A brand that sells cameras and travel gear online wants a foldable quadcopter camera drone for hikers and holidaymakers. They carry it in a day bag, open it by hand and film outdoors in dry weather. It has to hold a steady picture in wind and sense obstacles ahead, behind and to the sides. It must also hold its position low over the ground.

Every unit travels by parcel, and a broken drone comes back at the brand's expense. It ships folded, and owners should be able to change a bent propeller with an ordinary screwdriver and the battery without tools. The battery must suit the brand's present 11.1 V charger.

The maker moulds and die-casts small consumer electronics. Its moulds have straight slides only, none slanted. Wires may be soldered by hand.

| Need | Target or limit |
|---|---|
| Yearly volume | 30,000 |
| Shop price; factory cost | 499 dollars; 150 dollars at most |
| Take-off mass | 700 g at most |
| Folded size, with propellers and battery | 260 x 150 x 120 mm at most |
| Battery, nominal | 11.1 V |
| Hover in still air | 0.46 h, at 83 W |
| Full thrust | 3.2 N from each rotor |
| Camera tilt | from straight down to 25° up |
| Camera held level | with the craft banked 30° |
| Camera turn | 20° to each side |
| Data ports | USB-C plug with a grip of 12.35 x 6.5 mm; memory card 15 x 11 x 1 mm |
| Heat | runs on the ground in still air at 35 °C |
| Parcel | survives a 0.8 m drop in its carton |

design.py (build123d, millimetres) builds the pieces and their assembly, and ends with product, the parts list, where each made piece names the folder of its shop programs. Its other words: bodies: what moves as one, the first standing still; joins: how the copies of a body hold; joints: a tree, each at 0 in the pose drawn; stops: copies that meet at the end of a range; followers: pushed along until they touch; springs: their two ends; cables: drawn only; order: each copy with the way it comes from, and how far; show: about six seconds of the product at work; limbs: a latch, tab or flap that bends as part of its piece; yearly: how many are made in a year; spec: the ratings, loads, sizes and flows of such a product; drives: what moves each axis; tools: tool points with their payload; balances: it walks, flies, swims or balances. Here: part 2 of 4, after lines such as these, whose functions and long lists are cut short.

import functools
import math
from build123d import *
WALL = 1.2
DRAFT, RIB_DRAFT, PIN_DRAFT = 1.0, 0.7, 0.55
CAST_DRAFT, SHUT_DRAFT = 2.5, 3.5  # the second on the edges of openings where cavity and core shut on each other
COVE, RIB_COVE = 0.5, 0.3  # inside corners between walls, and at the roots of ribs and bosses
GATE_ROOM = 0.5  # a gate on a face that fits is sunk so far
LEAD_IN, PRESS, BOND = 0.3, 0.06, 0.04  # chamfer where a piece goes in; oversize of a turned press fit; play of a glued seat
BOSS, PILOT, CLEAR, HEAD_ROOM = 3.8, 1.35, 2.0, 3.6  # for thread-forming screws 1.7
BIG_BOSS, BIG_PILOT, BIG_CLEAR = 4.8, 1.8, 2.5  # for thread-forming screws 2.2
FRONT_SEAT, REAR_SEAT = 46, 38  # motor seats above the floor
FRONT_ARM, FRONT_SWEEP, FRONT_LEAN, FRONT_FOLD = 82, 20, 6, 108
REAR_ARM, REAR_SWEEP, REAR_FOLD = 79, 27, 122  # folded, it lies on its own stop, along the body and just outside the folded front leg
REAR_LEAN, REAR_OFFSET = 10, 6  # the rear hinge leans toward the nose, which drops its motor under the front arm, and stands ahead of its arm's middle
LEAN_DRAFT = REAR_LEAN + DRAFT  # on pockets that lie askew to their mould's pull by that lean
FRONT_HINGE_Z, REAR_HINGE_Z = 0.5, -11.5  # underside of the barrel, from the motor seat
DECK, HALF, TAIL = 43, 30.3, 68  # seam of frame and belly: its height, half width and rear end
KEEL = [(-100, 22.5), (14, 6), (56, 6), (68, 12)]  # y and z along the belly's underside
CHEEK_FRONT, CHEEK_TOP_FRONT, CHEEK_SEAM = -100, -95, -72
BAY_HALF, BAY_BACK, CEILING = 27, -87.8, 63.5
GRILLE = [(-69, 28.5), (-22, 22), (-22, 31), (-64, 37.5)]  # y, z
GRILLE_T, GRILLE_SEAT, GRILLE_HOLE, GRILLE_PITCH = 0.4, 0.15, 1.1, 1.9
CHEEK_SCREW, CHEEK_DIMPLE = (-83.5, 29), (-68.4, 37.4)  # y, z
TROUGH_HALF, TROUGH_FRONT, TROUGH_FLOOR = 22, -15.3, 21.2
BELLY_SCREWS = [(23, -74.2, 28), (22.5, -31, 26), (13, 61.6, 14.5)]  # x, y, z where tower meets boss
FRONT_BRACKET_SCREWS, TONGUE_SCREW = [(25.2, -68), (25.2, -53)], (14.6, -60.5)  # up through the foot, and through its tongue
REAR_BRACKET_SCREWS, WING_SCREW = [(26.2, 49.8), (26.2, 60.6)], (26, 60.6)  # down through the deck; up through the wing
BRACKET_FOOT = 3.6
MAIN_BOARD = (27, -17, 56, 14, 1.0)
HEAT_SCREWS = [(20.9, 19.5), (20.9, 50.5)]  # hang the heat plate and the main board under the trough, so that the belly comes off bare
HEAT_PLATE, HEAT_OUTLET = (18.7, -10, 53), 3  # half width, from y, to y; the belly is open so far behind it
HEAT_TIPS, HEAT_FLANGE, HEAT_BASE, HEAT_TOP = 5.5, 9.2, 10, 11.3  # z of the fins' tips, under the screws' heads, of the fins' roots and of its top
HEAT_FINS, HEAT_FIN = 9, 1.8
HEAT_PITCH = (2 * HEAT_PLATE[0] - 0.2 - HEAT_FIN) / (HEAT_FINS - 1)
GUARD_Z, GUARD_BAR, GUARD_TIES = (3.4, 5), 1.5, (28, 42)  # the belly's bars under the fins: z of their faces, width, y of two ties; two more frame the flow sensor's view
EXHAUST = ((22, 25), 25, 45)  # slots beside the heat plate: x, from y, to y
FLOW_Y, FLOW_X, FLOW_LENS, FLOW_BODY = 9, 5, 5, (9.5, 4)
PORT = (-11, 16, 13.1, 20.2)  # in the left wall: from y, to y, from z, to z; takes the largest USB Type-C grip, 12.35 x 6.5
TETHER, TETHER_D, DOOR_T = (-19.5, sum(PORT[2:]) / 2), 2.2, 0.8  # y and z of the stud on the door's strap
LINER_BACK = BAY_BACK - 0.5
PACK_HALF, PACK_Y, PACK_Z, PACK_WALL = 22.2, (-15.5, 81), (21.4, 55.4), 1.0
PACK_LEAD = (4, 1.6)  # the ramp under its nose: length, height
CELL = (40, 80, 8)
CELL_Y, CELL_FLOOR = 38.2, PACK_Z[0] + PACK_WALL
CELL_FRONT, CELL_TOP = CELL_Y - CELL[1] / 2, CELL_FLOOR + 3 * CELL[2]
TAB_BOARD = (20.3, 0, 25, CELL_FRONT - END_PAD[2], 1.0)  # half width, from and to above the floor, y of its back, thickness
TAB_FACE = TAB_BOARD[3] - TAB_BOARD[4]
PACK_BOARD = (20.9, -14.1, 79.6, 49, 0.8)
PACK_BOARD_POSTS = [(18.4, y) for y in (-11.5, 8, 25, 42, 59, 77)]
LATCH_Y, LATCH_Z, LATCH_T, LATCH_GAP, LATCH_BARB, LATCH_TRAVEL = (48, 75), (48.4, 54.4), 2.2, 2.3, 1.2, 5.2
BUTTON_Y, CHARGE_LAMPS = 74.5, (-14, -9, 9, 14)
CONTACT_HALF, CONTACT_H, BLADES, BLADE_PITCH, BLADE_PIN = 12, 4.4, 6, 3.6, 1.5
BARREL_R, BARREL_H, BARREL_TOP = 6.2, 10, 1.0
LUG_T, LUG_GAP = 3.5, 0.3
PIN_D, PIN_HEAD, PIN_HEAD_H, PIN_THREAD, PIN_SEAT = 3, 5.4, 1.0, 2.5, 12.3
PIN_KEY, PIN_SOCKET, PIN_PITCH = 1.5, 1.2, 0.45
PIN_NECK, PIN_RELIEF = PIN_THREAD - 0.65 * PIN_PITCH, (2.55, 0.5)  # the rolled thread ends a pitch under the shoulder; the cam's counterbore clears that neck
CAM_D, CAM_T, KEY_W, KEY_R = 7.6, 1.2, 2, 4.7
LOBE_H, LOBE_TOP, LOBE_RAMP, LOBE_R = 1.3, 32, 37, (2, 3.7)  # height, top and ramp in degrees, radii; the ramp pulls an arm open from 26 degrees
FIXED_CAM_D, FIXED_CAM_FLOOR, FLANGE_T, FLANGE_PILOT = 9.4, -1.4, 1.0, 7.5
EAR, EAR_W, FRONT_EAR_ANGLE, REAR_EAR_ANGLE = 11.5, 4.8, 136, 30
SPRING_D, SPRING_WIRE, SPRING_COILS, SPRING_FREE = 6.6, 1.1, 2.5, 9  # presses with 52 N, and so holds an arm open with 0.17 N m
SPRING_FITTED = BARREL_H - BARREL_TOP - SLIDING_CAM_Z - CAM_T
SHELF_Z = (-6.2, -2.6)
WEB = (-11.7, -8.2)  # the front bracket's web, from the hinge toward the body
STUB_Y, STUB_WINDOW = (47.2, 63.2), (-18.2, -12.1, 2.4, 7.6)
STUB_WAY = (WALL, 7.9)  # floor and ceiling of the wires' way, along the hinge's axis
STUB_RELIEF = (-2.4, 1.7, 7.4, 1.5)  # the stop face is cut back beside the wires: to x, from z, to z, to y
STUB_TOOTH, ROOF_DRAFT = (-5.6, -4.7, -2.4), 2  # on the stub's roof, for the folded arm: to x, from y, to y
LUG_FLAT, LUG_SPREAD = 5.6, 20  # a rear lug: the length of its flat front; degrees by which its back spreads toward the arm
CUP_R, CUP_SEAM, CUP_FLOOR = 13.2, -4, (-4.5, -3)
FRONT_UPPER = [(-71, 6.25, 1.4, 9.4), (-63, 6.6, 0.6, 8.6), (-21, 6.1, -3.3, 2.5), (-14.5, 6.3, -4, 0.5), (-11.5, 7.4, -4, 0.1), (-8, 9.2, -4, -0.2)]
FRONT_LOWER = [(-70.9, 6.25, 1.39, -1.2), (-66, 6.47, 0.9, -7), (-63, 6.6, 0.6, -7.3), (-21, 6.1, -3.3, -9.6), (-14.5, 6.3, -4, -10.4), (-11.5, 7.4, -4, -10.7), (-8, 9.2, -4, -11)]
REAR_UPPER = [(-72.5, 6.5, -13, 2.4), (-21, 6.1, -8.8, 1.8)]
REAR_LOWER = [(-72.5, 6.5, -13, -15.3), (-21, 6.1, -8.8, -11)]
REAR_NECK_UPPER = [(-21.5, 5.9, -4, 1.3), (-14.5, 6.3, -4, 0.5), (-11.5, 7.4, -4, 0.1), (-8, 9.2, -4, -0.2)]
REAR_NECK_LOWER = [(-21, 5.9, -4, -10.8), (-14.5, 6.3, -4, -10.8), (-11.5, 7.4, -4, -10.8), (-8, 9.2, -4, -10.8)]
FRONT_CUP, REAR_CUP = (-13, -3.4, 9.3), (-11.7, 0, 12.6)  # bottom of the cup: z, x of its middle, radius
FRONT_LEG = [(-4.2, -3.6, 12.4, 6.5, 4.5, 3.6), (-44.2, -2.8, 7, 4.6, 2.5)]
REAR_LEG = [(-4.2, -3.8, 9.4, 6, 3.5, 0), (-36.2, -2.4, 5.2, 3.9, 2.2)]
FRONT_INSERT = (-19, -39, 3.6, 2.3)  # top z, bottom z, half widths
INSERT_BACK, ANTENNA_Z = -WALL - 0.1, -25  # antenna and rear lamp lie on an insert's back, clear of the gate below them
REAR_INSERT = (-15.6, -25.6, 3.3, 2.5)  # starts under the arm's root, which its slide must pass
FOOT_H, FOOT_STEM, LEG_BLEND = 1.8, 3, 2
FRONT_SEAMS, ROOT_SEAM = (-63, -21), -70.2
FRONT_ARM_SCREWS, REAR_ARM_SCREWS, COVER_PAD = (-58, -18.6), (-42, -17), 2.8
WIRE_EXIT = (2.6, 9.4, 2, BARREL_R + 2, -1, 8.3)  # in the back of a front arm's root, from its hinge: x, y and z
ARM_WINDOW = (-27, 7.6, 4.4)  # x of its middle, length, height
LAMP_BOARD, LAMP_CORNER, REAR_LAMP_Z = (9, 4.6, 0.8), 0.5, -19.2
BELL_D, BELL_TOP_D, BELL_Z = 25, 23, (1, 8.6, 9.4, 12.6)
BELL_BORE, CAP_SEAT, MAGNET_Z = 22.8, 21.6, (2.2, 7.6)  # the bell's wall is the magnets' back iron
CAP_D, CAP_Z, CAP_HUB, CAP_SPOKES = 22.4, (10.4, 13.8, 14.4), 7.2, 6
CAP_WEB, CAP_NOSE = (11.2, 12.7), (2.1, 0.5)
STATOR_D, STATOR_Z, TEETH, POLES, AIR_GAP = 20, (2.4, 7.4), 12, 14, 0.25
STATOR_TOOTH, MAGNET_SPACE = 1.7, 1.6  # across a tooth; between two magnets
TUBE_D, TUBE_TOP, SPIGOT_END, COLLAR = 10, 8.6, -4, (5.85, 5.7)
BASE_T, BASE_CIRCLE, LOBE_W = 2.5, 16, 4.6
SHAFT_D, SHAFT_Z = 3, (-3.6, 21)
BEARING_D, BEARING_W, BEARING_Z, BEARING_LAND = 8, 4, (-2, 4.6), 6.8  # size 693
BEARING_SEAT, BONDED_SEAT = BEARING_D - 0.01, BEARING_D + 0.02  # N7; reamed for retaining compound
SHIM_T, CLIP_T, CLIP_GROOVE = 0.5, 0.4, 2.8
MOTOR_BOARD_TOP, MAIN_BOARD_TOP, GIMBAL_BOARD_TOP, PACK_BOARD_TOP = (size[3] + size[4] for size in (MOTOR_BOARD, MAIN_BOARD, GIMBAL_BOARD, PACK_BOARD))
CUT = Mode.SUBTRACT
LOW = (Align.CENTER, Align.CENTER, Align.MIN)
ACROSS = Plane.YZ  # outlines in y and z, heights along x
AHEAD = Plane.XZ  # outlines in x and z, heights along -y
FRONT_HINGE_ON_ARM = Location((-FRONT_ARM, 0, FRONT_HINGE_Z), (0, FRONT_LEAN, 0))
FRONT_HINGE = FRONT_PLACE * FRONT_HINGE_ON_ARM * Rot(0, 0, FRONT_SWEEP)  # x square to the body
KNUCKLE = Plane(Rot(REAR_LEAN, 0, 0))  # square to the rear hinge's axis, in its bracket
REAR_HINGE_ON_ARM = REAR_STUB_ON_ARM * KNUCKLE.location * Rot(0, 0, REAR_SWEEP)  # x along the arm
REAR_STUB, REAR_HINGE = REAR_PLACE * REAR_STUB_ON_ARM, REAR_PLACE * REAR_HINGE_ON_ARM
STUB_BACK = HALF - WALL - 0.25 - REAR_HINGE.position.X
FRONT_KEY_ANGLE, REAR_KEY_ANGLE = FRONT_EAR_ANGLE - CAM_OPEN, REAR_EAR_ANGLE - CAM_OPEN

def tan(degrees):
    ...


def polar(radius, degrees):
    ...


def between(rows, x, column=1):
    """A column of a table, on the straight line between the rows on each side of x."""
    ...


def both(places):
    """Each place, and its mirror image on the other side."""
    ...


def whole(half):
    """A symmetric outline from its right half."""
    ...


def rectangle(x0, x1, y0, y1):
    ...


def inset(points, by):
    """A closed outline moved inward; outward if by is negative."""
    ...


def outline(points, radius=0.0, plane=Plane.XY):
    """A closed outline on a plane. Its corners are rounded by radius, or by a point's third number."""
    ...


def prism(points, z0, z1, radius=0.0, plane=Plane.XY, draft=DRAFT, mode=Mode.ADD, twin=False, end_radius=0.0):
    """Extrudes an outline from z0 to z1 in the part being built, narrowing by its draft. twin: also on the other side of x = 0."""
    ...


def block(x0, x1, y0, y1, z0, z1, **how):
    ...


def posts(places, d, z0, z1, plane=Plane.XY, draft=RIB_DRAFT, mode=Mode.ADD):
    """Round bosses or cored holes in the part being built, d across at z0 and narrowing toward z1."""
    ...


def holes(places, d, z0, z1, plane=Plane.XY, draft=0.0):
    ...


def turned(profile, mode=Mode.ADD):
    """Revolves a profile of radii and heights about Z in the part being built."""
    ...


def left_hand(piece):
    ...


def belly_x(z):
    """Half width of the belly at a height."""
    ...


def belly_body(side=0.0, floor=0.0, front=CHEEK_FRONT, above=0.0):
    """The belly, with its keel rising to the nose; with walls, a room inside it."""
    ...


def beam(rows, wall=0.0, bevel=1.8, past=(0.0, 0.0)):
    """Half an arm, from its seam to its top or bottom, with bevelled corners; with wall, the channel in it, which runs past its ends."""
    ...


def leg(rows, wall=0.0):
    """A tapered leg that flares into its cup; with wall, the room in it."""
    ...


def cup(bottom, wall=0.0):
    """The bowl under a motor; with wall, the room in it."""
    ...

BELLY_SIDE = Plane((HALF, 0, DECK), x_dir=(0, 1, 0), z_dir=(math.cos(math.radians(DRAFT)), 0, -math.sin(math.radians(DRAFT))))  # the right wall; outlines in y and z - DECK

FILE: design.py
def grille_outline(less=0.0):
    return inset([(y, z - DECK) for y, z in GRILLE], less)


def tail_notch():
    return whole([(TROUGH_HALF + 0.1, TROUGH_FLOOR - 0.1), (TROUGH_HALF + 0.5, DECK + 1)])


def fin_guard():
    """Bars under the hot fins, one below each, so that a hand meets plastic and the air's ways stay open. Still solid up to the belly's floor."""
    half, y0, _ = HEAT_PLATE
    r, low, ends = GUARD_BAR / 2, GUARD_Z[0], (-22, 59)
    view = (FLOW_Y - FLOW_BODY[1] - 0.4 - r, FLOW_Y + FLOW_BODY[1] + 0.4 + r)  # the ties ahead of the flow sensor and behind it
    floor = lambda y: (y, between(KEEL, y) + WALL / 2)
    with BuildPart() as guard:
        for k in range(HEAT_FINS):
            x = (k - HEAT_FINS // 2) * HEAT_PITCH
            for a, b in [(ends[0], view[0]), (view[1], ends[1])] if abs(x) < 2.5 * HEAT_PITCH else [ends]:
                block(x - r, x + r, a, b, 12, low - 0.4, draft=RIB_DRAFT)
        for y in (*view, *GUARD_TIES):
            block(-half, half, y - r, y + r, 12, low - 0.4, draft=RIB_DRAFT)
        block(half - 0.7, half + 1.7, y0 - 1.5, ends[1], 12, low - 0.4, draft=RIB_DRAFT, twin=True)  # walls beside the outer fins, which carry the ties
        prism([floor(-21), (-11.5, low), (56.4, low), floor(58.4), floor(56), floor(14)], -40, 40, plane=ACROSS, draft=0, mode=Mode.INTERSECT)
    return guard.part


def make_belly():
    with BuildPart() as fittings:
        for x, y, z in BELLY_SCREWS:
            posts(both([(x, y)]), HEAD_ROOM + 2.2, z, 0, draft=-RIB_DRAFT)
        block(-HALF, HALF, -52 - WALL / 2, -52 + WALL / 2, 19.6, 5, draft=-RIB_DRAFT)
        add(belly_body(WALL / 2, WALL / 2, BAY_BACK), mode=Mode.INTERSECT)
    with BuildPart() as belly:
        add(belly_body())
        add(belly_body(WALL, WALL, CHEEK_SCREW[0] + 3, 1), mode=CUT)
        add(belly_body(HALF - BAY_HALF, WALL + 0.1, CHEEK_FRONT - 2, 1) & Pos(0, CHEEK_FRONT, DECK) * Box(2 * HALF, 42, 60, mode=Mode.PRIVATE), mode=CUT)
        add(fittings.part)
        fillet(belly.edges(Select.NEW), RIB_COVE)
        prism([(CHEEK_FRONT, DECK), (CHEEK_TOP_FRONT - 0.25, DECK), (CHEEK_TOP_FRONT - 0.3, DECK + 4.5), (CHEEK_TOP_FRONT - 1.2, DECK + 4.5)], BAY_HALF, HALF, plane=ACROSS, draft=0, twin=True)  # the cheeks' knees

        # screws, from below
        for x, y, z in BELLY_SCREWS:
            holes(both([(x, y)]), HEAD_ROOM, z - WALL, 0, draft=-RIB_DRAFT)
            holes(both([(x, y)]), CLEAR, z - 2, z)

        # openings in the floor and the tail
        half, y0, y1 = HEAT_PLATE
        add(fin_guard())
        block(-half - 0.3, half + 0.3, y0 - 0.3, y1 + HEAT_OUTLET - 0.2, GUARD_Z[1], HEAT_TOP, radius=1.2, draft=-RIB_DRAFT, mode=CUT)  # down to the bars
        for x in EXHAUST[0]:
            block(x - 0.8, x + 0.8, *EXHAUST[1:], 5, KEEL[1][1] + WALL, radius=0.7, draft=0, mode=CUT, twin=True)
        prism(tail_notch(), -TAIL + 3, -TAIL - 1, plane=AHEAD, draft=0, mode=CUT)

        # the sides: notches for the hinge brackets, grille seats, cheek seams and screws, the port
        for y0, y1, z in ((-72.2, -48.8, DECK - BRACKET_FOOT - 0.2), (STUB_Y[0] - 0.2, STUB_Y[1] + 0.2, REAR_SEAT + REAR_HINGE_Z - 0.1)):
            prism([(y0, z), (y1, z), (y1 + 0.2, DECK + 0.1), (y0 - 0.2, DECK + 0.1)], HALF - 2, HALF + 1, plane=ACROSS, draft=0, mode=CUT, twin=True)
        prism(grille_outline(-0.1), 1, -GRILLE_SEAT, 1.1, BELLY_SIDE, 0, CUT, True)
        prism(grille_outline(1.3), 1, -2, 0.8, BELLY_SIDE, 0, CUT, True)
        prism([(CHEEK_SEAM + 1.6, -3.5), (CHEEK_SEAM + 1.2, -3.5), (CHEEK_SEAM - 4.4, -20), (CHEEK_SEAM - 4, -20)], 1, -0.15, 0, BELLY_SIDE, 0, CUT, True)
        block(CHEEK_FRONT - 1, CHEEK_SCREW[0] - 1, CHEEK_SCREW[1] - DECK + 1.6, CHEEK_SCREW[1] - DECK + 2, 1, -0.15, plane=BELLY_SIDE, draft=0, mode=CUT, twin=True)
        for side in (1, -1):
            holes([CHEEK_SCREW], HEAD_ROOM, side * (HALF + 1), side * (BAY_HALF + 1.4), ACROSS)
            holes([CHEEK_SCREW], CLEAR, side * (HALF + 1), side * (BAY_HALF - 1), ACROSS)
            holes([CHEEK_DIMPLE], 1.2, side * (HALF + 1), side * (belly_x(CHEEK_DIMPLE[1]) - 0.3), ACROSS)
        block(*PORT, -HALF - 1, -HALF + 2.5, radius=1.5, plane=ACROSS, draft=0, mode=CUT)
        holes([TETHER], TETHER_D, -HALF - 1, -HALF + 2.5, ACROSS)

        # coves in the tail's corners
        uprights = belly.edges().filter_by(lambda e: e.bounding_box().size.Z > 25 and e.center().Y > STUB_Y[1])
        fillet(uprights.filter_by(lambda e: e.center().Y < TAIL - WALL and abs(e.center().X) < HALF - WALL), COVE)
    return belly.part


LINER_SEAT = belly_x(CHEEK_SCREW[1] - 2) - HALF + BAY_HALF


def make_bay_liner():
    """The front bulkhead of the belly, which lines the gimbal bay and takes in the cooling air."""
    half, low, high, wall = BAY_HALF - 0.5, 24.2, CEILING - 2, WALL + 0.15
    y, z = CHEEK_SCREW
    with BuildPart() as liner:
        prism(whole([(half - 2, low), (half, low + 2), (half, high)]), -LINER_BACK, -CHEEK_FRONT - 1, plane=AHEAD)
        prism(whole([(half - 2.6, low + wall), (half - wall, low + 2.6), (half - wall, high + 2)]), WALL - LINER_BACK, -CHEEK_FRONT, plane=AHEAD, draft=-RIB_DRAFT, mode=CUT)
        prism([(CHEEK_FRONT - 1, DECK - 3), (CHEEK_TOP_FRONT + 1, DECK + 4), (CHEEK_TOP_FRONT + 1, high + 1), (CHEEK_FRONT - 1, high + 1)], -HALF, HALF, plane=ACROSS, draft=0, mode=CUT)
        block(LINER_SEAT - 5.4, LINER_SEAT + 0.02, z - 2, z + 2, -LINER_BACK, -y - 2.4, plane=AHEAD, draft=RIB_DRAFT, twin=True)
        for side in (1, -1):
            holes([CHEEK_SCREW], PILOT, side * (HALF + 1), side * (LINER_SEAT - 5.4), ACROSS)
        with BuildSketch(AHEAD.offset(-LINER_BACK)):
            with Locations((0, 33)), GridLocations(4.4, 1, 9, 1):
                SlotOverall(12, 2, rotation=90)
        extrude(amount=2, mode=CUT)
    return liner.part


def grille_holes():
    """The grille's mesh: staggered rows of holes inside its border."""
    border = Face(outline(grille_outline(1.9)))
    rise = round(GRILLE_PITCH * math.sqrt(3) / 2, 2)
    grid = [(round(GRILLE[0][0] + (i + k % 2 / 2) * GRILLE_PITCH, 2), round(GRILLE[1][1] - DECK + k * rise, 2)) for k in range(10) for i in range(26)]
    return [p for p in grid if border.is_inside(Vector(*p))]


def make_side_grille():
    with BuildPart() as grille:
        with BuildSketch():
            add(Face(outline(grille_outline(), 1)))
            with Locations(*grille_holes()):
                Circle(GRILLE_HOLE / 2, mode=CUT)
        extrude(amount=GRILLE_T)
    return grille.part


DOOR_PLANE = Plane((-belly_x(TETHER[1]), 0, TETHER[1]), x_dir=(0, 1, 0), z_dir=(-BELLY_SIDE.z_dir.X, 0, BELLY_SIDE.z_dir.Z))  # the left wall; outlines in y and from the port's middle


def make_port_door():
    """Plugs the opening of the USB socket and the card slot, and swings aside on a strap whose barbed stud stays in the belly."""
    y0, y1, z0, z1 = PORT
    half, stud = (z1 - z0) / 2, [(TETHER[0], 0)]
    with BuildPart() as door:
        block(y0 - 1, y1 + 1, -half - 1, half + 1, 0, DOOR_T, radius=2.4, plane=DOOR_PLANE, draft=15)
        block(y0 - 0.1, y1 + 0.1, -half - 0.1, half + 0.1, 0, -1.3, radius=1.6, plane=DOOR_PLANE, draft=0)  # squeezed in the opening
        block(y0 + 1, y1 - 1, 1 - half, half - 1, -1.3, 0, radius=0.6, plane=DOOR_PLANE, mode=CUT)
        block(y1, y1 + 3, 1.2 - half, half - 1.2, 0.2, 1, radius=0.8, plane=DOOR_PLANE, draft=0)  # for a fingernail
        block(TETHER[0] - 2, y0 + 2, -2, 2, 0, DOOR_T, radius=1.9, plane=DOOR_PLANE, draft=0)
        posts(stud, TETHER_D, 0, -WALL, DOOR_PLANE, 0)
        posts(stud, TETHER_D + 0.8, -WALL, -WALL - 1.2, DOOR_PLANE, 25)
    return door.part


def make_heat_plate():
    """Spreads the processor's heat along the belly. Its fins stand out of the keel, open at both ends."""
    half, y0, y1 = HEAT_PLATE
    pitch, y = HEAT_PITCH, FLOW_BODY[1]
    with BuildPart() as plate:
        with BuildSketch(Plane.XY.offset(HEAT_BASE)):
            add(Face(outline(rectangle(-half, half, y0, y1), 1)))
            with Locations(*[(0, screw[1]) for screw in HEAT_SCREWS]):
                SlotCenterToCenter(2 * HEAT_SCREWS[0][0], 5.6)
        extrude(amount=HEAT_TOP - HEAT_BASE, taper=CAST_DRAFT)
        block(0.1 - half, half - 0.1, y0 + 0.1, y1 - 0.1, HEAT_BASE, HEAT_TIPS, radius=1, draft=CAST_DRAFT)
        for k in range(HEAT_FINS - 1):
            middle, slot = (k + 1 - HEAT_FINS / 2) * pitch, (pitch - HEAT_FIN) / 2
            prism([(middle - slot - 0.35, HEAT_TIPS - 1), (middle - slot, HEAT_BASE - 0.1, 0.8), (middle + slot, HEAT_BASE - 0.1, 0.8), (middle + slot + 0.35, HEAT_TIPS - 1)], -y0, -y1, plane=AHEAD, draft=0, mode=CUT)
        for z in (HEAT_TIPS - 1, HEAT_TOP + 1):  # the flow sensor looks through here
            block(-2.5 * pitch, 2.5 * pitch, FLOW_Y - y - 0.4, FLOW_Y + y + 0.4, HEAT_BASE, z, radius=1, draft=-4, mode=CUT)
        posts(both(HEAT_SCREWS), 4.8, HEAT_BASE, MAIN_BOARD[3], draft=CAST_DRAFT)
        posts(both(HEAT_SCREWS), 4.8, HEAT_BASE, HEAT_FLANGE, draft=CAST_DRAFT)
        holes(both(HEAT_SCREWS), CLEAR, HEAT_FLANGE, MAIN_BOARD[3])
    return plate.part


# ---------------------------------------------------------------- battery


def pack_ramp(above=0.0):
    """The line of the ramp under the pack's nose, or one above it, down to the pack's underside; in y and z."""
    (long, high), y, z = PACK_LEAD, PACK_Y[0], PACK_Z[0]
    return [(y, z + high + above), (y + long * (1 + above / high), z)]


def socket_notch():
    """In the case's front wall, in x and z."""
    return whole([(CONTACT_HALF + 0.1, PACK_BOARD_TOP), (CONTACT_HALF + 0.1 + (PACK_Z[1] - PACK_BOARD_TOP) * tan(SHUT_DRAFT), PACK_Z[1])])


def room_floor(builder):
    """The edges where floor and ramp meet the walls."""
    low = builder.part.bounding_box().min.Z
    return [e for e in builder.edges() if e.bounding_box().max.Z < low + 2 * PACK_LEAD[1] and not (abs(e.center().X) < 1 and PACK_Y[0] + 2 < e.center().Y < 0)]


def make_battery_case():
    (y0, y1), (z0, z1), wall = PACK_Y, PACK_Z, PACK_WALL
    rim, arm, catch = z1 - wall, PACK_HALF + LATCH_GAP, TAIL - WALL
    back = arm + LATCH_T
    with BuildPart() as room:
        block(wall - PACK_HALF, PACK_HALF - wall, y0 + wall, y1 - wall, rim, CELL_FLOOR, radius=2 * COVE, draft=RIB_DRAFT)
        prism([*pack_ramp(1.1 * wall), (y0, z0)], -PACK_HALF, PACK_HALF, plane=ACROSS, draft=0, mode=CUT)
        fillet(room_floor(room), COVE)
        # two cross ribs stop the cells' shoulders; the tab board stands ahead of them, and passes a crash on to three more
        block(14, PACK_HALF, TAB_BOARD[3] + 0.23, CELL_FRONT - 0.23, CELL_TOP, z0, draft=-0.5, mode=CUT, twin=True)
        block(18.2, PACK_HALF, TAB_FACE - 1.3, TAB_FACE - 0.3, CELL_TOP, z0, draft=-0.5, mode=CUT, twin=True)
        block(-0.5, 0.5, y0, TAB_FACE - 0.3, CELL_TOP - 2, z0, draft=-0.5, mode=CUT)
    with BuildPart() as case:
        block(-PACK_HALF, PACK_HALF, y0, y1, rim, z0, radius=1.6, draft=RIB_DRAFT)
        prism([*pack_ramp(), (y0, z0)], -PACK_HALF, PACK_HALF, plane=ACROSS, draft=0, mode=CUT)
        fillet(room_floor(case), COVE + 0.3)
        # a latch on each side: root, arm, barb with its lead-in, finger pad
        prism([(PACK_HALF - 0.6, LATCH_Y[0] - 4), (back, LATCH_Y[0]), (back, catch - 3.6), (back + LATCH_BARB, catch - 0.5), (back + LATCH_BARB, catch), (back, catch),
               (back, TAIL + 2), (back + 0.8, TAIL + 3), (back + 0.8, LATCH_Y[1]), (arm, LATCH_Y[1]), (arm, LATCH_Y[0] + 2, 0.6), (PACK_HALF - 0.6, LATCH_Y[0] + 2)],
              rim, LATCH_Z[0], 0.15, draft=RIB_DRAFT, twin=True)
        add(room.part, mode=CUT)
        for y in (y0 + 4.6, 12, 50, y1 - 4):  # ribs that locate the cells and carry the board
            block(CELL[0] / 2 + 0.4, PACK_HALF - 0.9, y - 0.5, y + 0.5, PACK_BOARD[3], z0 + wall / 2, draft=-RIB_DRAFT, twin=True)
        upright = case.edges().filter_by(lambda e: e.length > 2 * CELL[2] and abs((e % 0.5).Z) > 0.9)
        on_walls = lambda p: (CELL[0] / 2 + 0.8 < abs(p.X) < PACK_HALF - wall and y0 + 3 < p.Y < y1 - 3) or (abs(p.X) < 1 and p.Y < y0 + 2)
        fillet([e for e in upright if on_walls(e.center())], RIB_COVE)
        prism(socket_notch(), 1 - y0, -2 - y0, plane=AHEAD, draft=0, mode=CUT)
    return case.part

def make_battery_cover():
    (y0, y1), top = PACK_Y, PACK_Z[1]
    under = top - PACK_WALL
    with BuildPart() as cover:
        block(-PACK_HALF, PACK_HALF, y0, y1, under, top, radius=1.6, draft=3)
        block(PACK_HALF - 2 * PACK_WALL - 0.2, PACK_HALF - PACK_WALL - 0.1, y0 + 3, y1 - 3, under, under - 1.2, twin=True)  # tongues that locate the weld
        prism([(y0, under + 0.45), (y0 + 0.8, top), (y0, top)], -PACK_HALF, PACK_HALF, plane=ACROSS, draft=0, mode=CUT)  # lead-in
        posts(both(PACK_BOARD_POSTS), 2, under, PACK_BOARD[3] + PACK_BOARD[4], draft=DRAFT)  # back the board right over the cells' pads
        holes([(0, BUTTON_Y)], 3.9, under, top)
        holes([(x, BUTTON_Y) for x in CHARGE_LAMPS], 1.4, under, top)
    return cover.part


# ---------------------------------------------------------------- hinges


def keyed_bore(z0, z1, play, angle=0.0, plane=Plane.XY, draft=0.0, mode=Mode.ADD):
    """The sliding cam's section, round with two keys."""
    with BuildSketch(plane.offset(z0)) as section:
        Circle(CAM_D / 2 + play)
        Rectangle(2 * (KEY_R + play), KEY_W + 2 * play, rotation=angle)
    extrude(section.sketch, z1 - z0, taper=draft, mode=mode)


def flange_outline(z, play=0.0, angle=0.0, plane=Plane.XY):
    """The fixed cam's flange, round with one ear."""
    with BuildSketch(plane.offset(z)) as section:
        Circle(FIXED_CAM_D / 2 + play)
        with Locations(polar(EAR / 2, angle)):
            SlotCenterToCenter(EAR, EAR_W + 2 * play, rotation=angle)
    return section.sketch


def lobes(z, way):
    """Two lobes with flat tops and helical ramps, standing up or down from z; they run greased."""
    def sector(half, height):
        ends = [[Vector(*polar(r, a), height) for a in (-half, 0, half)] for r in LOBE_R]
        return Wire([Edge.make_three_point_arc(*ends[0]), Edge.make_line(ends[0][2], ends[1][2]), Edge.make_three_point_arc(*ends[1][::-1]), Edge.make_line(ends[1][0], ends[0][0])])

    lobe = Solid.make_loft([sector(LOBE_TOP / 2 + LOBE_RAMP * k / 2, z + way * LOBE_H * (1 - k / 2)) for k in range(3)])
    add([lobe, lobe.rotate(Axis.Z, 180)])


def make_fixed_cam():
    with BuildPart() as cam:
        low = -LUG_GAP - LUG_T
        extrude(flange_outline(low), FLANGE_T)
        posts([(0, 0)], FIXED_CAM_D, low + FLANGE_T, FIXED_CAM_FLOOR)
        lobes(FIXED_CAM_FLOOR, 1)
        holes([(0, 0)], PIN_THREAD, low, FIXED_CAM_FLOOR)
        holes([(0, 0)], PIN_RELIEF[0], FIXED_CAM_FLOOR, FIXED_CAM_FLOOR - PIN_RELIEF[1])
        holes([(EAR, 0)], CLEAR, low, low + FLANGE_T)
    return cam.part


def make_sliding_cam():
    with BuildPart() as cam:
        keyed_bore(0, CAM_T, 0)
        lobes(0, -1)
        holes([(0, 0)], PIN_D + 0.15, 0, CAM_T)
    return cam.part


def make_hinge_pin():
    tip, neck, r = -LUG_GAP - LUG_T + 0.1, FIXED_CAM_FLOOR - PIN_PITCH, PIN_D / 2
    with BuildPart() as pin:
        turned([(0, tip), (PIN_THREAD / 2 - 0.3, tip), (PIN_THREAD / 2, tip + 0.3), (PIN_THREAD / 2, neck), (PIN_NECK / 2, neck), (PIN_NECK / 2, FIXED_CAM_FLOOR), (r, FIXED_CAM_FLOOR), (r, PIN_SEAT),
                (PIN_HEAD / 2, PIN_SEAT), (PIN_HEAD / 2, PIN_SEAT + PIN_HEAD_H, 0.3), (0, PIN_SEAT + PIN_HEAD_H)])
        with BuildSketch(Plane.XY.offset(PIN_SEAT + PIN_HEAD_H)):
            RegularPolygon(PIN_KEY / 2, 6, major_radius=False)
        extrude(amount=-PIN_SOCKET, mode=CUT)
    return pin.part


def make_hinge_spring():
    with BuildPart() as spring:
        Cylinder(SPRING_D / 2, SPRING_FITTED, align=LOW)
        Cylinder(SPRING_D / 2 - SPRING_WIRE, SPRING_FITTED, align=LOW, mode=CUT)
    return spring.part


def barrel_bore(angle, plane=Plane.XY):
    keyed_bore(-0.1, 4, 0.12, angle, plane, mode=CUT)
    holes([(0, 0)], CAM_D - 0.4, 3.9, BARREL_H - BARREL_TOP, plane, 2 * DRAFT)
    holes([(0, 0)], PIN_D + 0.12, 0, BARREL_H + 0.1, plane)


def lug_holes(plane=Plane.XY):
    """The pin's hole and the seat of its head, in an upper lug."""
    holes([(0, 0)], PIN_D + 0.12, BARREL_H - 0.1, PIN_SEAT, plane)
    holes([(0, 0)], PIN_HEAD + 0.4, PIN_SEAT, BARREL_H + LUG_T + 1, plane)


def flange_seat(low, angle, plane=Plane.XY):
    """The fixed cam's hole and the seat of its flange, in a lower lug."""
    extrude(flange_outline(low, 0.1, angle, plane), FLANGE_T - LUG_GAP - LUG_T - low, mode=CUT)
    holes([(0, 0)], FIXED_CAM_D + 0.1, low, 0, plane)


def make_right_front_bracket():
    """Both lugs of a front hinge, about the hinge's own axis."""
    to_arm = lambda x, y: tuple(Vector(x, y).rotate(Axis.Z, -FRONT_SWEEP))[:2]
    folded = lambda along: tuple(Vector(along, BARREL_R + 0.02).rotate(Axis.Z, FRONT_FOLD - FRONT_SWEEP))[:2]
    nib = [to_arm(-BARREL_R - 0.02, -BARREL_R - 0.4), to_arm(-BARREL_R - 0.02, -3.6)]
    deck, back = Plane(FRONT_HINGE.inverse() * Pos(0, 0, DECK)), WEB[0] - 2
    with BuildPart() as bracket:
        prism([(back, -9.4), (WEB[0] + 3.6, -9.4), (-3, -8), (6.8, -8, 7), (6.8, 6.8, 6.5), (-1.8, 6.8), (-4.6, 9.5), (-6.6, 12.6), (back, 12.6)], SHELF_Z[1], SHELF_Z[0], 1)
        prism([(back, -BARREL_R), (BARREL_R, -BARREL_R, 6), (BARREL_R, BARREL_R, 6), (-2.4, BARREL_R), (-5, 8.6), (-6.6, 11.6), (back, 11.6)], SHELF_Z[1], -LUG_GAP, 0.8)
        prism([(back, nib[0][1] - 0.2), nib[0], nib[1], (WEB[1], nib[1][1] + 0.1), (WEB[1], 6.5), folded(6.9), folded(10.2), (back, 10.6)], -LUG_GAP, BARREL_H, draft=0)
        prism([(back, -5), (5, -5, 4.8), (5, 5, 4.8), (-4.6, 5, 2), (-6.4, 10.8), (back, 10.8)], BARREL_H, BARREL_H + LUG_T, 0.6, draft=3)
        split(bisect_by=ACROSS.offset(WEB[0]), keep=Keep.TOP)
        with BuildPart():  # the foot under the frame's deck
            prism([(WEB[0] + 3, -9.2), (WEB[0] + 3, 12.2), (-20, 12.2), (-22.5, 6), (-30.6, 4.7), (-30.6, -1.7), (-22.5, -3), (-20, -9.2)], 0, -14, 2.5, draft=RIB_DRAFT)
            split(bisect_by=deck, keep=Keep.BOTTOM)
            split(bisect_by=deck.offset(-BRACKET_FOOT), keep=Keep.TOP)
        block(-0.4, 6.2, 1, 8.6, WEB[1] + 0.5, WEB[0] - 0.5, radius=1.2, plane=ACROSS, mode=CUT)  # the wires' window
        for places, d in ((FRONT_BRACKET_SCREWS, BIG_CLEAR), ([TONGUE_SCREW], CLEAR)):
            holes([tuple(deck.from_local_coords((x, y, -BRACKET_FOOT / 2)))[:2] for x, y in places], d + 0.2, -12, 0)
        lug_holes()
        flange_seat(-12, FRONT_EAR_ANGLE)
        holes([polar(EAR, FRONT_EAR_ANGLE)], PILOT, -4, 1.6)
    return bracket.part


def make_left_front_bracket():
    return left_hand(make_right_front_bracket())


def make_hinge_cover():
    """Closes the flange's seat under a front hinge."""
    under = -LUG_GAP - LUG_T
    with BuildPart() as cover:
        extrude(flange_outline(SHELF_Z[0]), under - SHELF_Z[0])
        split(bisect_by=ACROSS.offset(GATE_ROOM - FIXED_CAM_D / 2), keep=Keep.TOP)  # a flat for the gate's vestige
        holes([(0, 0)], FIXED_CAM_D - 3, under, SHELF_Z[0] + WALL, draft=3)
        block(EAR - HEAD_ROOM / 2, EAR + EAR_W, -EAR_W, EAR_W, SHELF_Z[0], under - WALL, draft=0, mode=CUT)
        holes([(EAR, 0)], CLEAR, SHELF_Z[0], under)
    return cover.part


def stub_way():
    """The wires' way along a rear bracket's stub and past the back of its barrel."""
    y0, y1 = (y - REAR_HINGE.position.Y for y in STUB_Y)
    corner = lambda y, level: (y, level / KNUCKLE.z_dir.Z + y * tan(REAR_LEAN))
    low, high = STUB_WAY
    with BuildPart() as way:
        prism([corner(y0 + 2.4, low), corner(y1 - WALL, low), corner(y1 - WALL, high), corner(y0 + 2.4, BARREL_H - WALL)], STUB_BACK - 0.1, -BARREL_R - 0.2, plane=ACROSS, draft=RIB_DRAFT)
        prism([corner(BARREL_R - 0.3, low + 0.3), corner(y1 - WALL - 0.3, low + 0.3), corner(y1 - WALL - 0.3, high - 0.3), corner(BARREL_R - 1.3, high - 0.3)], -BARREL_R - 1, STUB_RELIEF[0] + 1, plane=ACROSS, draft=RIB_DRAFT)
    return way.part


def stub_relief():
    """Lays the rear barrel bare where the wires wrap round it, so that the arm cannot nip one."""
    x, z0, z1, y = STUB_RELIEF
    with BuildPart() as relief:
        block(x, BARREL_R, z0, z1, -y, REAR_HINGE.position.Y - STUB_Y[1] - 3, plane=Plane(KNUCKLE.location * AHEAD.location), draft=-DRAFT)
    return relief.part


def make_right_rear_bracket():
    """The rear hinge's leaning barrel on its hollow stub, upright about the foot of the hinge's axis, with x square to the body."""
    cx, cy, cz = REAR_HINGE.position
    y0, y1, wall_x, top = STUB_Y[0] - cy, STUB_Y[1] - cy, STUB_BACK, BARREL_H - 0.05
    end = REAR_ARM + REAR_UPPER[0][0] - 0.03  # the arm's end face, which the stub stops when it is open
    stop = lambda y: ((end - y * math.sin(math.radians(REAR_SWEEP))) / math.cos(math.radians(REAR_SWEEP)), y)
    folded = KNUCKLE.location * Rot(0, 0, REAR_SWEEP - REAR_FOLD - 0.3) * REAR_HINGE_ON_ARM.inverse()
    flat = rear_lug(BARREL_H, 1).faces().sort_by(Axis.Y)[0]
    tooth_x, tooth_front, tooth_back = STUB_TOOTH
    screws = [(x - cx, y - cy) for x, y in REAR_BRACKET_SCREWS]
    with BuildPart() as roof:  # its tooth stops the folded arm, by the flat of the upper lug
        prism([(wall_x + 1, 0.4), (-9, tooth_front - 0.6), (tooth_x, tooth_front), (tooth_x, tooth_back), (-7.2, tooth_back), (-7.2, 6, 1), (wall_x + 1, 6)], top, BARREL_H + LUG_T, plane=KNUCKLE, draft=ROOF_DRAFT)
        split(bisect_by=Plane(folded * Plane(flat.center(), z_dir=flat.normal_at()).location), keep=Keep.TOP)
    with BuildPart() as bracket:
        prism([(wall_x + WALL + 0.1, y0), (BARREL_R - 0.8, y0), (BARREL_R - 0.5, 0), stop(6.5), stop(y1), (wall_x + WALL + 0.1, y1)], -2, DECK - cz, draft=0)
        split(bisect_by=KNUCKLE, keep=Keep.TOP)
        split(bisect_by=KNUCKLE.offset(top), keep=Keep.BOTTOM)
        add(stub_relief(), mode=CUT)
        posts([(0, 0)], 2 * BARREL_R, 0, top, KNUCKLE)
        add(roof.part)
        prism([(wall_x, 0), (wall_x + WALL + 0.25, 0), (wall_x + WALL + 0.25, top - 1), (wall_x + WALL + 0.15, DECK - cz), (wall_x, DECK - cz)], -y0, -y1, plane=AHEAD, draft=0)  # fills the belly's notch
        for x, y in screws:  # two bosses on a strap
            prism([(x - 2.3, y - 2.2, 1.8), (wall_x + 0.6, y - 2.3), (wall_x + 0.6, y + 2.3), (x - 2.3, y + 2.2, 1.8)], DECK - cz, DECK - cz - 6, draft=0)
        block(screws[0][0] - 2, wall_x + 0.5, screws[0][1], screws[1][1], DECK - cz, DECK - cz - 1.4, draft=0)
        x, y, wing = WING_SCREW[0] - cx, WING_SCREW[1] - cy, TROUGH_FLOOR - cz  # a third boss stands on the frame's wing
        front = lambda z: y - 2.4 - (z - wing) * tan(LEAN_DRAFT)
        loft([Face(outline(rectangle(x - half, x + half, front(z), y + 2.4), 1.5, Plane.XY.offset(z))) for z, half in ((WALL, 2.4), (wing, 2.3))], ruled=True)
        prism([(front(0) + 0.1, 0), (y + 2.3, 0), (y + 2.3, WALL), (front(WALL) + 0.1, WALL)], x, wall_x + 0.5, plane=ACROSS, draft=0)
        block(y1 - WALL, y1 - 0.3, WALL - 0.1, DECK - cz - 5.9, wall_x + 0.2, x + 0.2, plane=ACROSS, draft=RIB_DRAFT)
        holes(screws, BIG_PILOT, DECK - cz - 6, DECK - cz)
        holes([(x, y)], BIG_PILOT, wing, WALL)
        add(stub_way(), mode=CUT)
        block(*STUB_WINDOW, -y0 + 0.1, -y0 - 1.4, radius=0.6, plane=AHEAD, draft=LEAN_DRAFT, mode=CUT)  # the sunk window in front
        barrel_bore(REAR_SWEEP + REAR_KEY_ANGLE, KNUCKLE)
    return bracket.part


def make_left_rear_bracket():
    return left_hand(make_right_rear_bracket())


# ---------------------------------------------------------------- arms

MOTOR_SCREWS = [polar(BASE_CIRCLE / 2, a) for a in (0, 120, 240)]


def motor_seat():
    """The cup's pocket and floor, with the ways for the motor's screws, spigot and leads."""
    posts([(0, 0)], 2 * (CUP_R - WALL) - 1, CUP_SEAM + 0.1, CUP_FLOOR[0], draft=0)
    holes([(0, 0)], 2 * (CUP_R - WALL), 0, CUP_FLOOR[1], draft=FRONT_LEAN + DRAFT)
    holes([(0, 0)], 2 * CUP_R + 0.2, 0, 3)
    holes([(0, 0)], TUBE_D + 0.1, -6, 0)
    holes(MOTOR_SCREWS, 2.3, -6, 0)
    block(-10.4, -6.4, -3, 3, -6, -2, radius=1.2, draft=0, mode=CUT)


def screw_seat(rows, x, lean=0):
    """Where a boss of an arm meets the pad in its cover."""
    return Plane(Location((x, 0, between(rows, x, 3) + COVER_PAD), (0, lean, 0)))


FRONT_SEATS = [screw_seat(FRONT_LOWER, x, FRONT_LEAN) for x in FRONT_ARM_SCREWS]
REAR_SEATS = [screw_seat(rows, x) for rows, x in zip((REAR_LOWER, REAR_NECK_LOWER), REAR_ARM_SCREWS)]


def arm_boss(rows, seat):
    """A boss that hangs in an arm."""
    high = between(rows, seat.origin.X + 12 * seat.z_dir.X, 3) - WALL / 2 - seat.origin.Z
    posts([(0, 0)], BOSS, 0, high, seat, -RIB_DRAFT)
    holes([(0, 0)], PILOT, 0, 7.5, seat)


def seam_grooves(rows, places=FRONT_SEAMS, lean=0):
    """The fine joint lines that run round a front arm; they lean with its mould's pull."""
    for x in places:
        seam, way = between(rows, x, 2), math.copysign(1, rows[0][3] - rows[0][2])
        span = lambda grown, half: [(s, between(rows, s) + grown, between(rows, s, 2) - way * (0.01 if grown > 0 else 0), between(rows, s, 3) + way * grown) for s in (x - half, x, x + half)]
        cut = Location((x, 0, seam), (0, lean, 0)) * Box(0.4, 30, 30, mode=Mode.PRIVATE)
        add((beam(span(0.5, 1.5), bevel=1.3) - beam(span(-0.2, 2), bevel=1.8 if way > 0 else 1.3)) & cut, mode=CUT)


def make_right_front_arm():
    hinge, start = Plane(FRONT_HINGE_ON_ARM), FRONT_UPPER[0][0]
    with BuildPart() as room:
        add(beam(FRONT_UPPER[:4], WALL, past=(-1, 1.3)))
        block(3, 13.4, -5.25, 5.25, -1, 8, plane=hinge, draft=RIB_DRAFT, end_radius=0.8)
        block(*WIRE_EXIT, plane=hinge, draft=SHUT_DRAFT)  # the wires leave here and wrap round the barrel
        posts([(0, 0)], 2 * BARREL_R - 0.5, -6, BARREL_H, hinge, 0, CUT)
    with BuildPart() as arm:
        prism([(-BARREL_R, -BARREL_R), (13, -BARREL_R), (13, BARREL_R), (-BARREL_R, BARREL_R, BARREL_R - 0.2)], 0, BARREL_H - 0.05, plane=hinge, draft=RIB_DRAFT)
        split(bisect_by=ACROSS.offset(start), keep=Keep.BOTTOM)
        add(beam(FRONT_UPPER))
        posts([(0, 0)], 2 * CUP_R, CUP_SEAM, 0, draft=DRAFT)
        add(room.part, mode=CUT)
        seam_grooves(FRONT_UPPER, (ROOT_SEAM, *FRONT_SEAMS), FRONT_LEAN)
        motor_seat()
        for seat in FRONT_SEATS:
            arm_boss(FRONT_UPPER, seat)
        barrel_bore(FRONT_KEY_ANGLE + FRONT_SWEEP, hinge)
        block(5.4, 9.6, -1.2, -0.4, BARREL_H + 0.5, BARREL_H - 0.25, plane=hinge, draft=0, mode=CUT)  # the score on the root
    return arm.part


def make_left_front_arm():
    return left_hand(make_right_front_arm())


def insert_plane(rows):
    """The inner face of a leg, facing the body; outlines in y and z."""
    (z0, x0), (z1, x1) = (row[:2] for row in rows)
    return Plane((x0 + (x1 - x0) * z0 / (z0 - z1), 0, 0), x_dir=(0, -1, 0), z_dir=(z1 - z0, 0, x0 - x1))


def insert_outline(insert, less=0.0):
    top, bottom, wide, narrow = insert
    return inset(whole([(wide, top), (narrow, bottom)]), less)


def cover_fittings(legs, insert, seats):
    """In an arm's cover: pads for its screws, the leg's window and the foot's hole."""
    for seat in seats:
        posts([(0, 0)], HEAD_ROOM + 1.7, 0, WALL / 2 - COVER_PAD, seat, -FRONT_LEAN - DRAFT)
        holes([(0, 0)], HEAD_ROOM - 0.2, -WALL, -COVER_PAD - 1, seat, -FRONT_LEAN - DRAFT)
        holes([(0, 0)], CLEAR, -COVER_PAD, 0, seat)
    prism(insert_outline(insert), 1, -WALL - 0.3, 1.2, insert_plane(legs), 5, CUT)
    z, x0, x1 = legs[1][:3]
    holes([((x0 + x1) / 2, 0)], FOOT_STEM, z, z + 2)


SEAM_FALL = Vector(FRONT_UPPER[2][0] - FRONT_UPPER[1][0], 0, FRONT_UPPER[2][2] - FRONT_UPPER[1][2]).normalized()
WINDOW_PLANE = Plane((ARM_WINDOW[0], 0.4 - between(FRONT_LOWER, ARM_WINDOW[0]), between(FRONT_LOWER, ARM_WINDOW[0], 2) - ARM_WINDOW[2] / 2), x_dir=SEAM_FALL, z_dir=(0, -1, 0))


def make_right_front_cover():
    _, long, high = ARM_WINDOW
    with BuildPart() as cover:
        add(cup(FRONT_CUP))
        add(leg(FRONT_LEG))
        fillet(cover.edges(Select.NEW), LEG_BLEND)
        add(beam(FRONT_LOWER, bevel=1.3))
        add([beam(FRONT_LOWER, WALL, 1.3, (-1, 0)), cup(FRONT_CUP, WALL), leg(FRONT_LEG, WALL)], mode=CUT)
        seam_grooves(FRONT_LOWER)
        cover_fittings(FRONT_LEG, FRONT_INSERT, FRONT_SEATS)
        prism(whole([(long / 2, high), (long / 2, -high / 2, 0.8)]), -1.6, 2, plane=WINDOW_PLANE, draft=0, mode=CUT)
    return cover.part


def make_left_front_cover():
    return left_hand(make_right_front_cover())


REAR_LUG, REAR_EAR = Plane(REAR_HINGE_ON_ARM), polar(EAR, REAR_EAR_ANGLE)
REAR_STEP = Plane((REAR_UPPER[1][0], 0, CUP_SEAM), x_dir=(0, 1, 0), z_dir=(1, 0, -tan(SHUT_DRAFT)))  # where the seam of arm and cover steps up to the cup's


def rear_lug(level, way):
    """A plate that lies square to the rear hinge's axis and has upright sides; from a level of the barrel upward, or downward if way is -1."""
    face = REAR_LUG.offset(level)
    end, front = REAR_UPPER[0][0] + 0.3 - face.origin.X, -REAR_UPPER[0][1] - face.origin.Y
    rings = []
    for high in (0, LUG_T / face.z_dir.Z):
        less = high * tan(DRAFT)
        r = BARREL_R - less
        back = r * tan(45 - LUG_SPREAD / 2)
        points = [(-r, -r, r - 0.05), (LUG_FLAT - less, -r), (end - less, front + 2), (end - less, back + (end + r) * tan(LUG_SPREAD)), (-r, back, r - 0.05)]
        rings.append(outline(points, plane=Plane(Pos(0, 0, way * high) * face.location)))
    return Solid.make_loft(rings, ruled=True)


def make_right_rear_arm():
    (x, long, _), (end, half, _, top) = ARM_WINDOW, REAR_UPPER[0]
    back = Plane((end, 0, top), x_dir=(1, 0, between(REAR_UPPER, end + 1, 3) - top), z_dir=(top - between(REAR_UPPER, end + 1, 3), 0, 1))
    with BuildPart() as lug:
        add(rear_lug(BARREL_H, 1))
        split(bisect_by=Plane.XY.offset(top - 0.3), keep=Keep.BOTTOM)
    with BuildPart() as boss:  # takes the flange's screw
        posts([tuple(REAR_LUG.from_local_coords((*REAR_EAR, 3)))[:2]], BOSS + 0.7, REAR_HINGE_Z, top - WALL / 2, draft=-RIB_DRAFT)
        split(bisect_by=REAR_LUG.offset(-LUG_GAP), keep=Keep.TOP)
        holes([REAR_EAR], PILOT, -LUG_GAP, FLANGE_PILOT - LUG_GAP, REAR_LUG)
    with BuildPart() as arm:
        add(beam(REAR_UPPER))
        split(bisect_by=REAR_STEP, keep=Keep.BOTTOM)
        add(beam(REAR_NECK_UPPER))
        posts([(0, 0)], 2 * CUP_R, CUP_SEAM, 0, draft=DRAFT)
        add([beam(REAR_UPPER, WALL + 0.1, past=(0.5, -WALL)), beam(REAR_NECK_UPPER[:2], WALL + 0.1, past=(1, 1.3))], mode=CUT)
        block(-23, -20, -4.8, 4.8, -12, -0.6, mode=CUT)
        add(lug.part)
        prism(whole([(half - 1, REAR_HINGE_Z + BARREL_H), (half - 1, 0), (half - 2.6, top - 0.8)]), end, end + 2, plane=ACROSS, draft=0)  # backs the lug
        motor_seat()
        add(boss.part)
        arm_boss(REAR_UPPER, REAR_SEATS[0])
        arm_boss(REAR_NECK_UPPER, REAR_SEATS[1])
        holes([(0, 0)], PIN_D + 0.1, BARREL_H - 0.1, PIN_SEAT, REAR_LUG)
        holes([(0, 0)], PIN_HEAD + 0.4, PIN_SEAT, BARREL_H + LUG_T + 1, REAR_LUG, -LEAN_DRAFT)
        block(x - long / 2, x + long / 2, -8, -4, 7, 5.75, radius=0.5, plane=AHEAD, draft=3, mode=CUT)  # the sunk panel in front
        block(8, 46, -3.2, 3.2, 1, -0.2, radius=1, plane=back, draft=3, mode=CUT)  # and the one on top
    return arm.part


def make_left_rear_arm():
    return left_hand(make_right_rear_arm())


def rear_flange_room():
    """The seat of the fixed cam's flange under a rear lug, and the hole for its screw."""
    seat = FLANGE_T - LUG_GAP - LUG_T
    with BuildPart() as room:
        for places, d in (([(0, 0)], FIXED_CAM_D + 0.2), ([REAR_EAR], EAR_W + 0.2)):
            posts(places, d, seat, seat - 4, REAR_LUG, -LEAN_DRAFT)
        block(0, EAR, -EAR_W / 2 - 0.09, EAR_W / 2 + 0.09, seat, seat - 4, plane=Plane(REAR_HINGE_ON_ARM * Rot(0, 0, REAR_EAR_ANGLE)), draft=-LEAN_DRAFT)
        posts([REAR_EAR], CLEAR, -LUG_GAP, seat, REAR_LUG, -LEAN_DRAFT)
    return room.part


def make_rear_cover():
    """The right one."""
    end, half, seam, bottom = REAR_LOWER[0]
    x, y, _ = REAR_LUG.from_local_coords(REAR_EAR)
    with BuildPart() as backing:  # of the flange's ear
        prism([(end - 0.6, WALL + 0.3 - half), (x + 4.2, WALL + 0.3 - half, 3), (x + 4.2, y + 4.2, 4), (end + 0.4, y + 4.2, 2), (end - 0.6, y + 1)], bottom + 0.9, REAR_HINGE_Z + 4, draft=RIB_DRAFT)
        split(bisect_by=REAR_LUG.offset(-LUG_GAP), keep=Keep.BOTTOM)
    with BuildPart() as cover:
        add(cup(REAR_CUP))
        add(leg(REAR_LEG))
        fillet(cover.edges(Select.NEW), LEG_BLEND)
        add([beam(REAR_LOWER, bevel=0.9), beam(REAR_NECK_LOWER, bevel=1.3, past=(0.5, 0)).split(REAR_STEP, Keep.TOP)])
        add([beam(REAR_LOWER, WALL + 0.1, 1.1, (-9, 0.5)), beam(REAR_NECK_LOWER, WALL, 1.3, (0.5, 0)), cup(REAR_CUP, WALL), leg(REAR_LEG, WALL)], mode=CUT)
        add(rear_lug(-LUG_GAP, -1))
        block(end - 0.05, end + 0.5, -10, 10, seam, 0, draft=0, mode=CUT)
        add(backing.part)
        add(rear_flange_room(), mode=CUT)
        holes([(0, 0)], FIXED_CAM_D + 0.1, -LUG_GAP - LUG_T, 0, REAR_LUG)
        cover_fittings(REAR_LEG, REAR_INSERT, REAR_SEATS)
    return cover.part


def make_left_rear_cover():
    return left_hand(make_rear_cover())


def leg_insert(insert):
    """A dark pane that plugs the window in the inner face of a leg."""
    with BuildPart() as pane:
        prism(insert_outline(insert, 0.1), 0.45, INSERT_BACK, 1.1, draft=5)
    return pane.part


def make_front_insert():
    return leg_insert(FRONT_INSERT)


def make_rear_insert():
    with BuildPart() as pane:
        add(leg_insert(REAR_INSERT))
        block(-1, 1, REAR_LAMP_Z - 2.7, REAR_LAMP_Z + 2.7, INSERT_BACK, INSERT_BACK + 0.95, mode=CUT)  # room for the lamp
    return pane.part


def make_arm_window():
    """The sunk window of a front arm's lamp, about its middle, looking along z."""
    half, high = ARM_WINDOW[1] / 2 - 0.05, ARM_WINDOW[2] / 2 - 0.05
    with BuildPart() as window:
        block(-half, half, -high, high, 0, -1.9, radius=0.8, draft=0)
        block(-half - 0.9, half + 0.9, -high - 0.1, high + 0.1, -0.97, -2, radius=0.6, draft=0)
        block(-2.7, 2.7, -0.9, 0.9, -2, -1.05, mode=CUT)  # room for the lamp
    return window.part


def foot(rows):
    (_, x0, x1, half, _), stem, floor = rows[1], FOOT_STEM / 2, 1.25 * WALL
    with BuildPart() as pad:
        block(-(x1 - x0) / 2 + 1, (x1 - x0) / 2 - 1, 1 - half, half - 1, 0, -FOOT_H, radius=1.8, draft=12)
        turned([(0, 0), (stem, 0), (stem, floor), (stem + 0.35, floor), (stem + 0.35, floor + 0.3), (stem - 0.3, floor + 1.3), (0, floor + 1.3)])  # barbed
    return pad.part


def make_front_foot():
    return foot(FRONT_LEG)


def make_rear_foot():
    return foot(REAR_LEG)


# ---------------------------------------------------------------- motor and propeller, about the middle of the motor seat


def base_lobes():
    """The foot of a motor base, with a lobe for each screw."""
    with BuildSketch(Plane.XY.offset(CUP_FLOOR[1])) as lobed:
        Circle(TUBE_D / 2 + 1)
        with PolarLocations(BASE_CIRCLE / 4, 3):
            SlotCenterToCenter(BASE_CIRCLE / 2, LOBE_W)
        fillet([v for v in lobed.vertices() if Vector(v.X, v.Y).length < TUBE_D / 2 + 1.1], 3)
    return lobed.sketch


def make_motor_base():
    """The lobed foot, and the tube that carries stator and bearings."""
    low, tube, seat, shoulders = CUP_FLOOR[1], TUBE_D / 2, BEARING_SEAT / 2, (BEARING_Z[0] + BEARING_W, BEARING_Z[1])
    with BuildPart() as base:
        extrude(base_lobes(), BASE_T, taper=CAST_DRAFT)
        turned([(0, SPIGOT_END), (tube - LEAD_IN, SPIGOT_END), (tube, SPIGOT_END + LEAD_IN), (tube, low), (COLLAR[0], low), (COLLAR[0], low + BASE_T), (COLLAR[1], STATOR_Z[0]), (tube, STATOR_Z[0]),
                (tube, TUBE_TOP - LEAD_IN), (tube - LEAD_IN, TUBE_TOP), (0, TUBE_TOP)])
        turned([(0, SPIGOT_END), (seat + LEAD_IN, SPIGOT_END), (seat, SPIGOT_END + LEAD_IN), (seat, shoulders[0]), (BEARING_LAND / 2, shoulders[0]), (BEARING_LAND / 2, shoulders[1]), (seat, shoulders[1]),
                (seat, TUBE_TOP - LEAD_IN), (seat + LEAD_IN, TUBE_TOP), (0, TUBE_TOP)], CUT)
        holes(MOTOR_SCREWS, 2, low, low + BASE_T)
    return base.part


def make_bell():
    low, shoulder, step, top = BELL_Z
    with BuildPart() as bell:
        turned([(BELL_BORE / 2 + 0.2, low), (BELL_D / 2 - 0.2, low), (BELL_D / 2, low + 0.2), (BELL_D / 2, shoulder), (BELL_TOP_D / 2, step), (BELL_TOP_D / 2, top - 0.2), (BELL_TOP_D / 2 - 0.2, top),
                (CAP_SEAT / 2 + 0.2, top), (CAP_SEAT / 2, top - 0.2), (CAP_SEAT / 2, MAGNET_Z[1]), (BELL_BORE / 2, MAGNET_Z[1]), (BELL_BORE / 2, low + 0.2)])
    return bell.part


CAP_FOOT = BEARING_Z[1] + BEARING_W  # stands on the upper bearing's inner ring

def make_bell_cap():
    (low, top, hub), (under, over) = CAP_Z, CAP_WEB
    r = (CAP_SEAT + PRESS) / 2
    with BuildPart() as cap:
        turned([(SHAFT_D / 2, CAP_FOOT), (CAP_NOSE[0], CAP_FOOT), (CAP_NOSE[0], CAP_FOOT + CAP_NOSE[1]), (3.1, CAP_FOOT + CAP_NOSE[1]), (3.35, under, 0.8), (r - 1.45, under, 0.8), (r - 1.2, low), (r - LEAD_IN, low),
                (r, low + LEAD_IN), (r, BELL_Z[3]), (CAP_D / 2, BELL_Z[3]), (CAP_D / 2 - 0.05, top - 0.3), (CAP_D / 2 - 0.35, top), (r - 0.9, top), (r - 1.2, over), (CAP_HUB / 2 + 0.3, over), (CAP_HUB / 2, hub), (SHAFT_D / 2, hub)])
        with BuildSketch(Plane.XY.offset(over)) as windows:
            Circle(CAP_SEAT / 2 - 2.1)
            Circle(CAP_HUB / 2 + 0.6, mode=CUT)
            with PolarLocations(CAP_SEAT / 4, CAP_SPOKES):
                Rectangle(CAP_SEAT / 2, 1.6, mode=CUT)
            fillet(windows.vertices(), 0.9)
        extrude(amount=under - over, taper=2 * CAST_DRAFT, mode=CUT)
    return cap.part


CLIP_Z = BEARING_Z[0] - SHIM_T - CLIP_T


def make_motor_shaft():
    (low, top), r = SHAFT_Z, SHAFT_D / 2
    with BuildPart() as shaft:
        turned([(0, low), (r - 0.2, low), (r, low + 0.2), (r, CLIP_Z - 0.1), (CLIP_GROOVE / 2, CLIP_Z - 0.1), (CLIP_GROOVE / 2, CLIP_Z + CLIP_T), (r, CLIP_Z + CLIP_T),
                (r, TUBE_TOP + 0.2), (r + 0.01, TUBE_TOP + 0.3), (r + 0.01, top - 0.3), (r - 0.3, top), (0, top)])  # 0.02 tight in cap and hub; pressed down to a stop in the fixture, which leaves 0.1 of end play
    return shaft.part


def make_stator_core():
    with BuildPart() as core:
        with BuildSketch(Plane.XY.offset(STATOR_Z[0])):
            Circle(STATOR_D / 2)
            Circle(STATOR_D / 2 - 0.7, mode=CUT)
            with PolarLocations(STATOR_D / 2, TEETH, 180 / TEETH):
                Rectangle(2, 1.2, mode=CUT)
            Circle(TUBE_D / 2 + 1)
            with PolarLocations(STATOR_D / 2 - 2.5, TEETH):
                Rectangle(4.2, STATOR_TOOTH)
            Circle(TUBE_D / 2 + 0.015, mode=CUT)
        extrude(amount=STATOR_Z[1] - STATOR_Z[0])
        chamfer(core.faces().sort_by(Axis.Z)[0].edges().filter_by(GeomType.CIRCLE).sort_by(SortBy.LENGTH)[-1], 0.2)
    return core.part


def make_stator_windings():
    high, middle = STATOR_Z[1] - STATOR_Z[0], sum(STATOR_Z) / 2
    with BuildPart() as coils:
        with BuildSketch(ACROSS.offset(TUBE_D / 2 + 1.1)):
            with Locations((0, middle)):
                RectangleRounded(3, high + 2.6, 1.2)
                Rectangle(STATOR_TOOTH, high, mode=CUT)
        coil = extrude(amount=3, mode=Mode.PRIVATE)
        add([coil.rotate(Axis.Z, 360 * k / TEETH) for k in range(TEETH)])
        turned([(7, STATOR_Z[0] - 1.7), (8.4, STATOR_Z[0] - 1.7), (8.4, STATOR_Z[0] - 1.1), (7, STATOR_Z[0] - 1.1)])  # the wires from coil to coil
    return coils.part


def make_magnet_ring():
    outer = BELL_BORE / 2 - 0.02
    with BuildPart() as ring:
        with BuildSketch(Plane.XY.offset(MAGNET_Z[0])):
            Circle(outer - 0.3)
            Circle(STATOR_D / 2 + AIR_GAP, mode=CUT)
            with PolarLocations(STATOR_D / 2 + 1, POLES):
                Rectangle(3, MAGNET_SPACE, mode=CUT)
            add(Face(Wire.make_circle(outer), [Wire.make_circle(outer - 0.3)]))
        extrude(amount=MAGNET_Z[1] - MAGNET_Z[0])
        chamfer(ring.faces().sort_by(Axis.Z)[-1].outer_wire().edges(), 0.2)
    return ring.part


def inner_ring(bore, land, wide):
    """A ball bearing's inner ring with its raceway."""
    with BuildPart() as part:
        turned([(bore / 2, 0, 0.15), (land / 2, 0), (land / 2, wide), (bore / 2, wide, 0.15)])
        with Locations((0, 0, wide / 2)):
            Torus(land / 2 + 0.35, 0.56, mode=CUT)
    return part.part


def outer_ring(land, outside, wide):
    """A ball bearing's outer ring with its balls and shields."""
    with BuildPart() as part:
        turned([(land / 2 + 0.1, 0.3), (outside / 2 - 0.6, 0.3), (outside / 2 - 0.6, 0), (outside / 2, 0, 0.2), (outside / 2, wide, 0.2), (outside / 2 - 0.6, wide), (outside / 2 - 0.6, wide - 0.3), (land / 2 + 0.1, wide - 0.3)])
        with Locations((0, 0, wide / 2)):
            Torus(land / 2 + 0.35, 0.55)
    return part.part


def make_motor_bearing_inner():
    return inner_ring(SHAFT_D, 4.4, BEARING_W)


def make_motor_bearing_outer():
    return outer_ring(4.4, BEARING_D, BEARING_W)
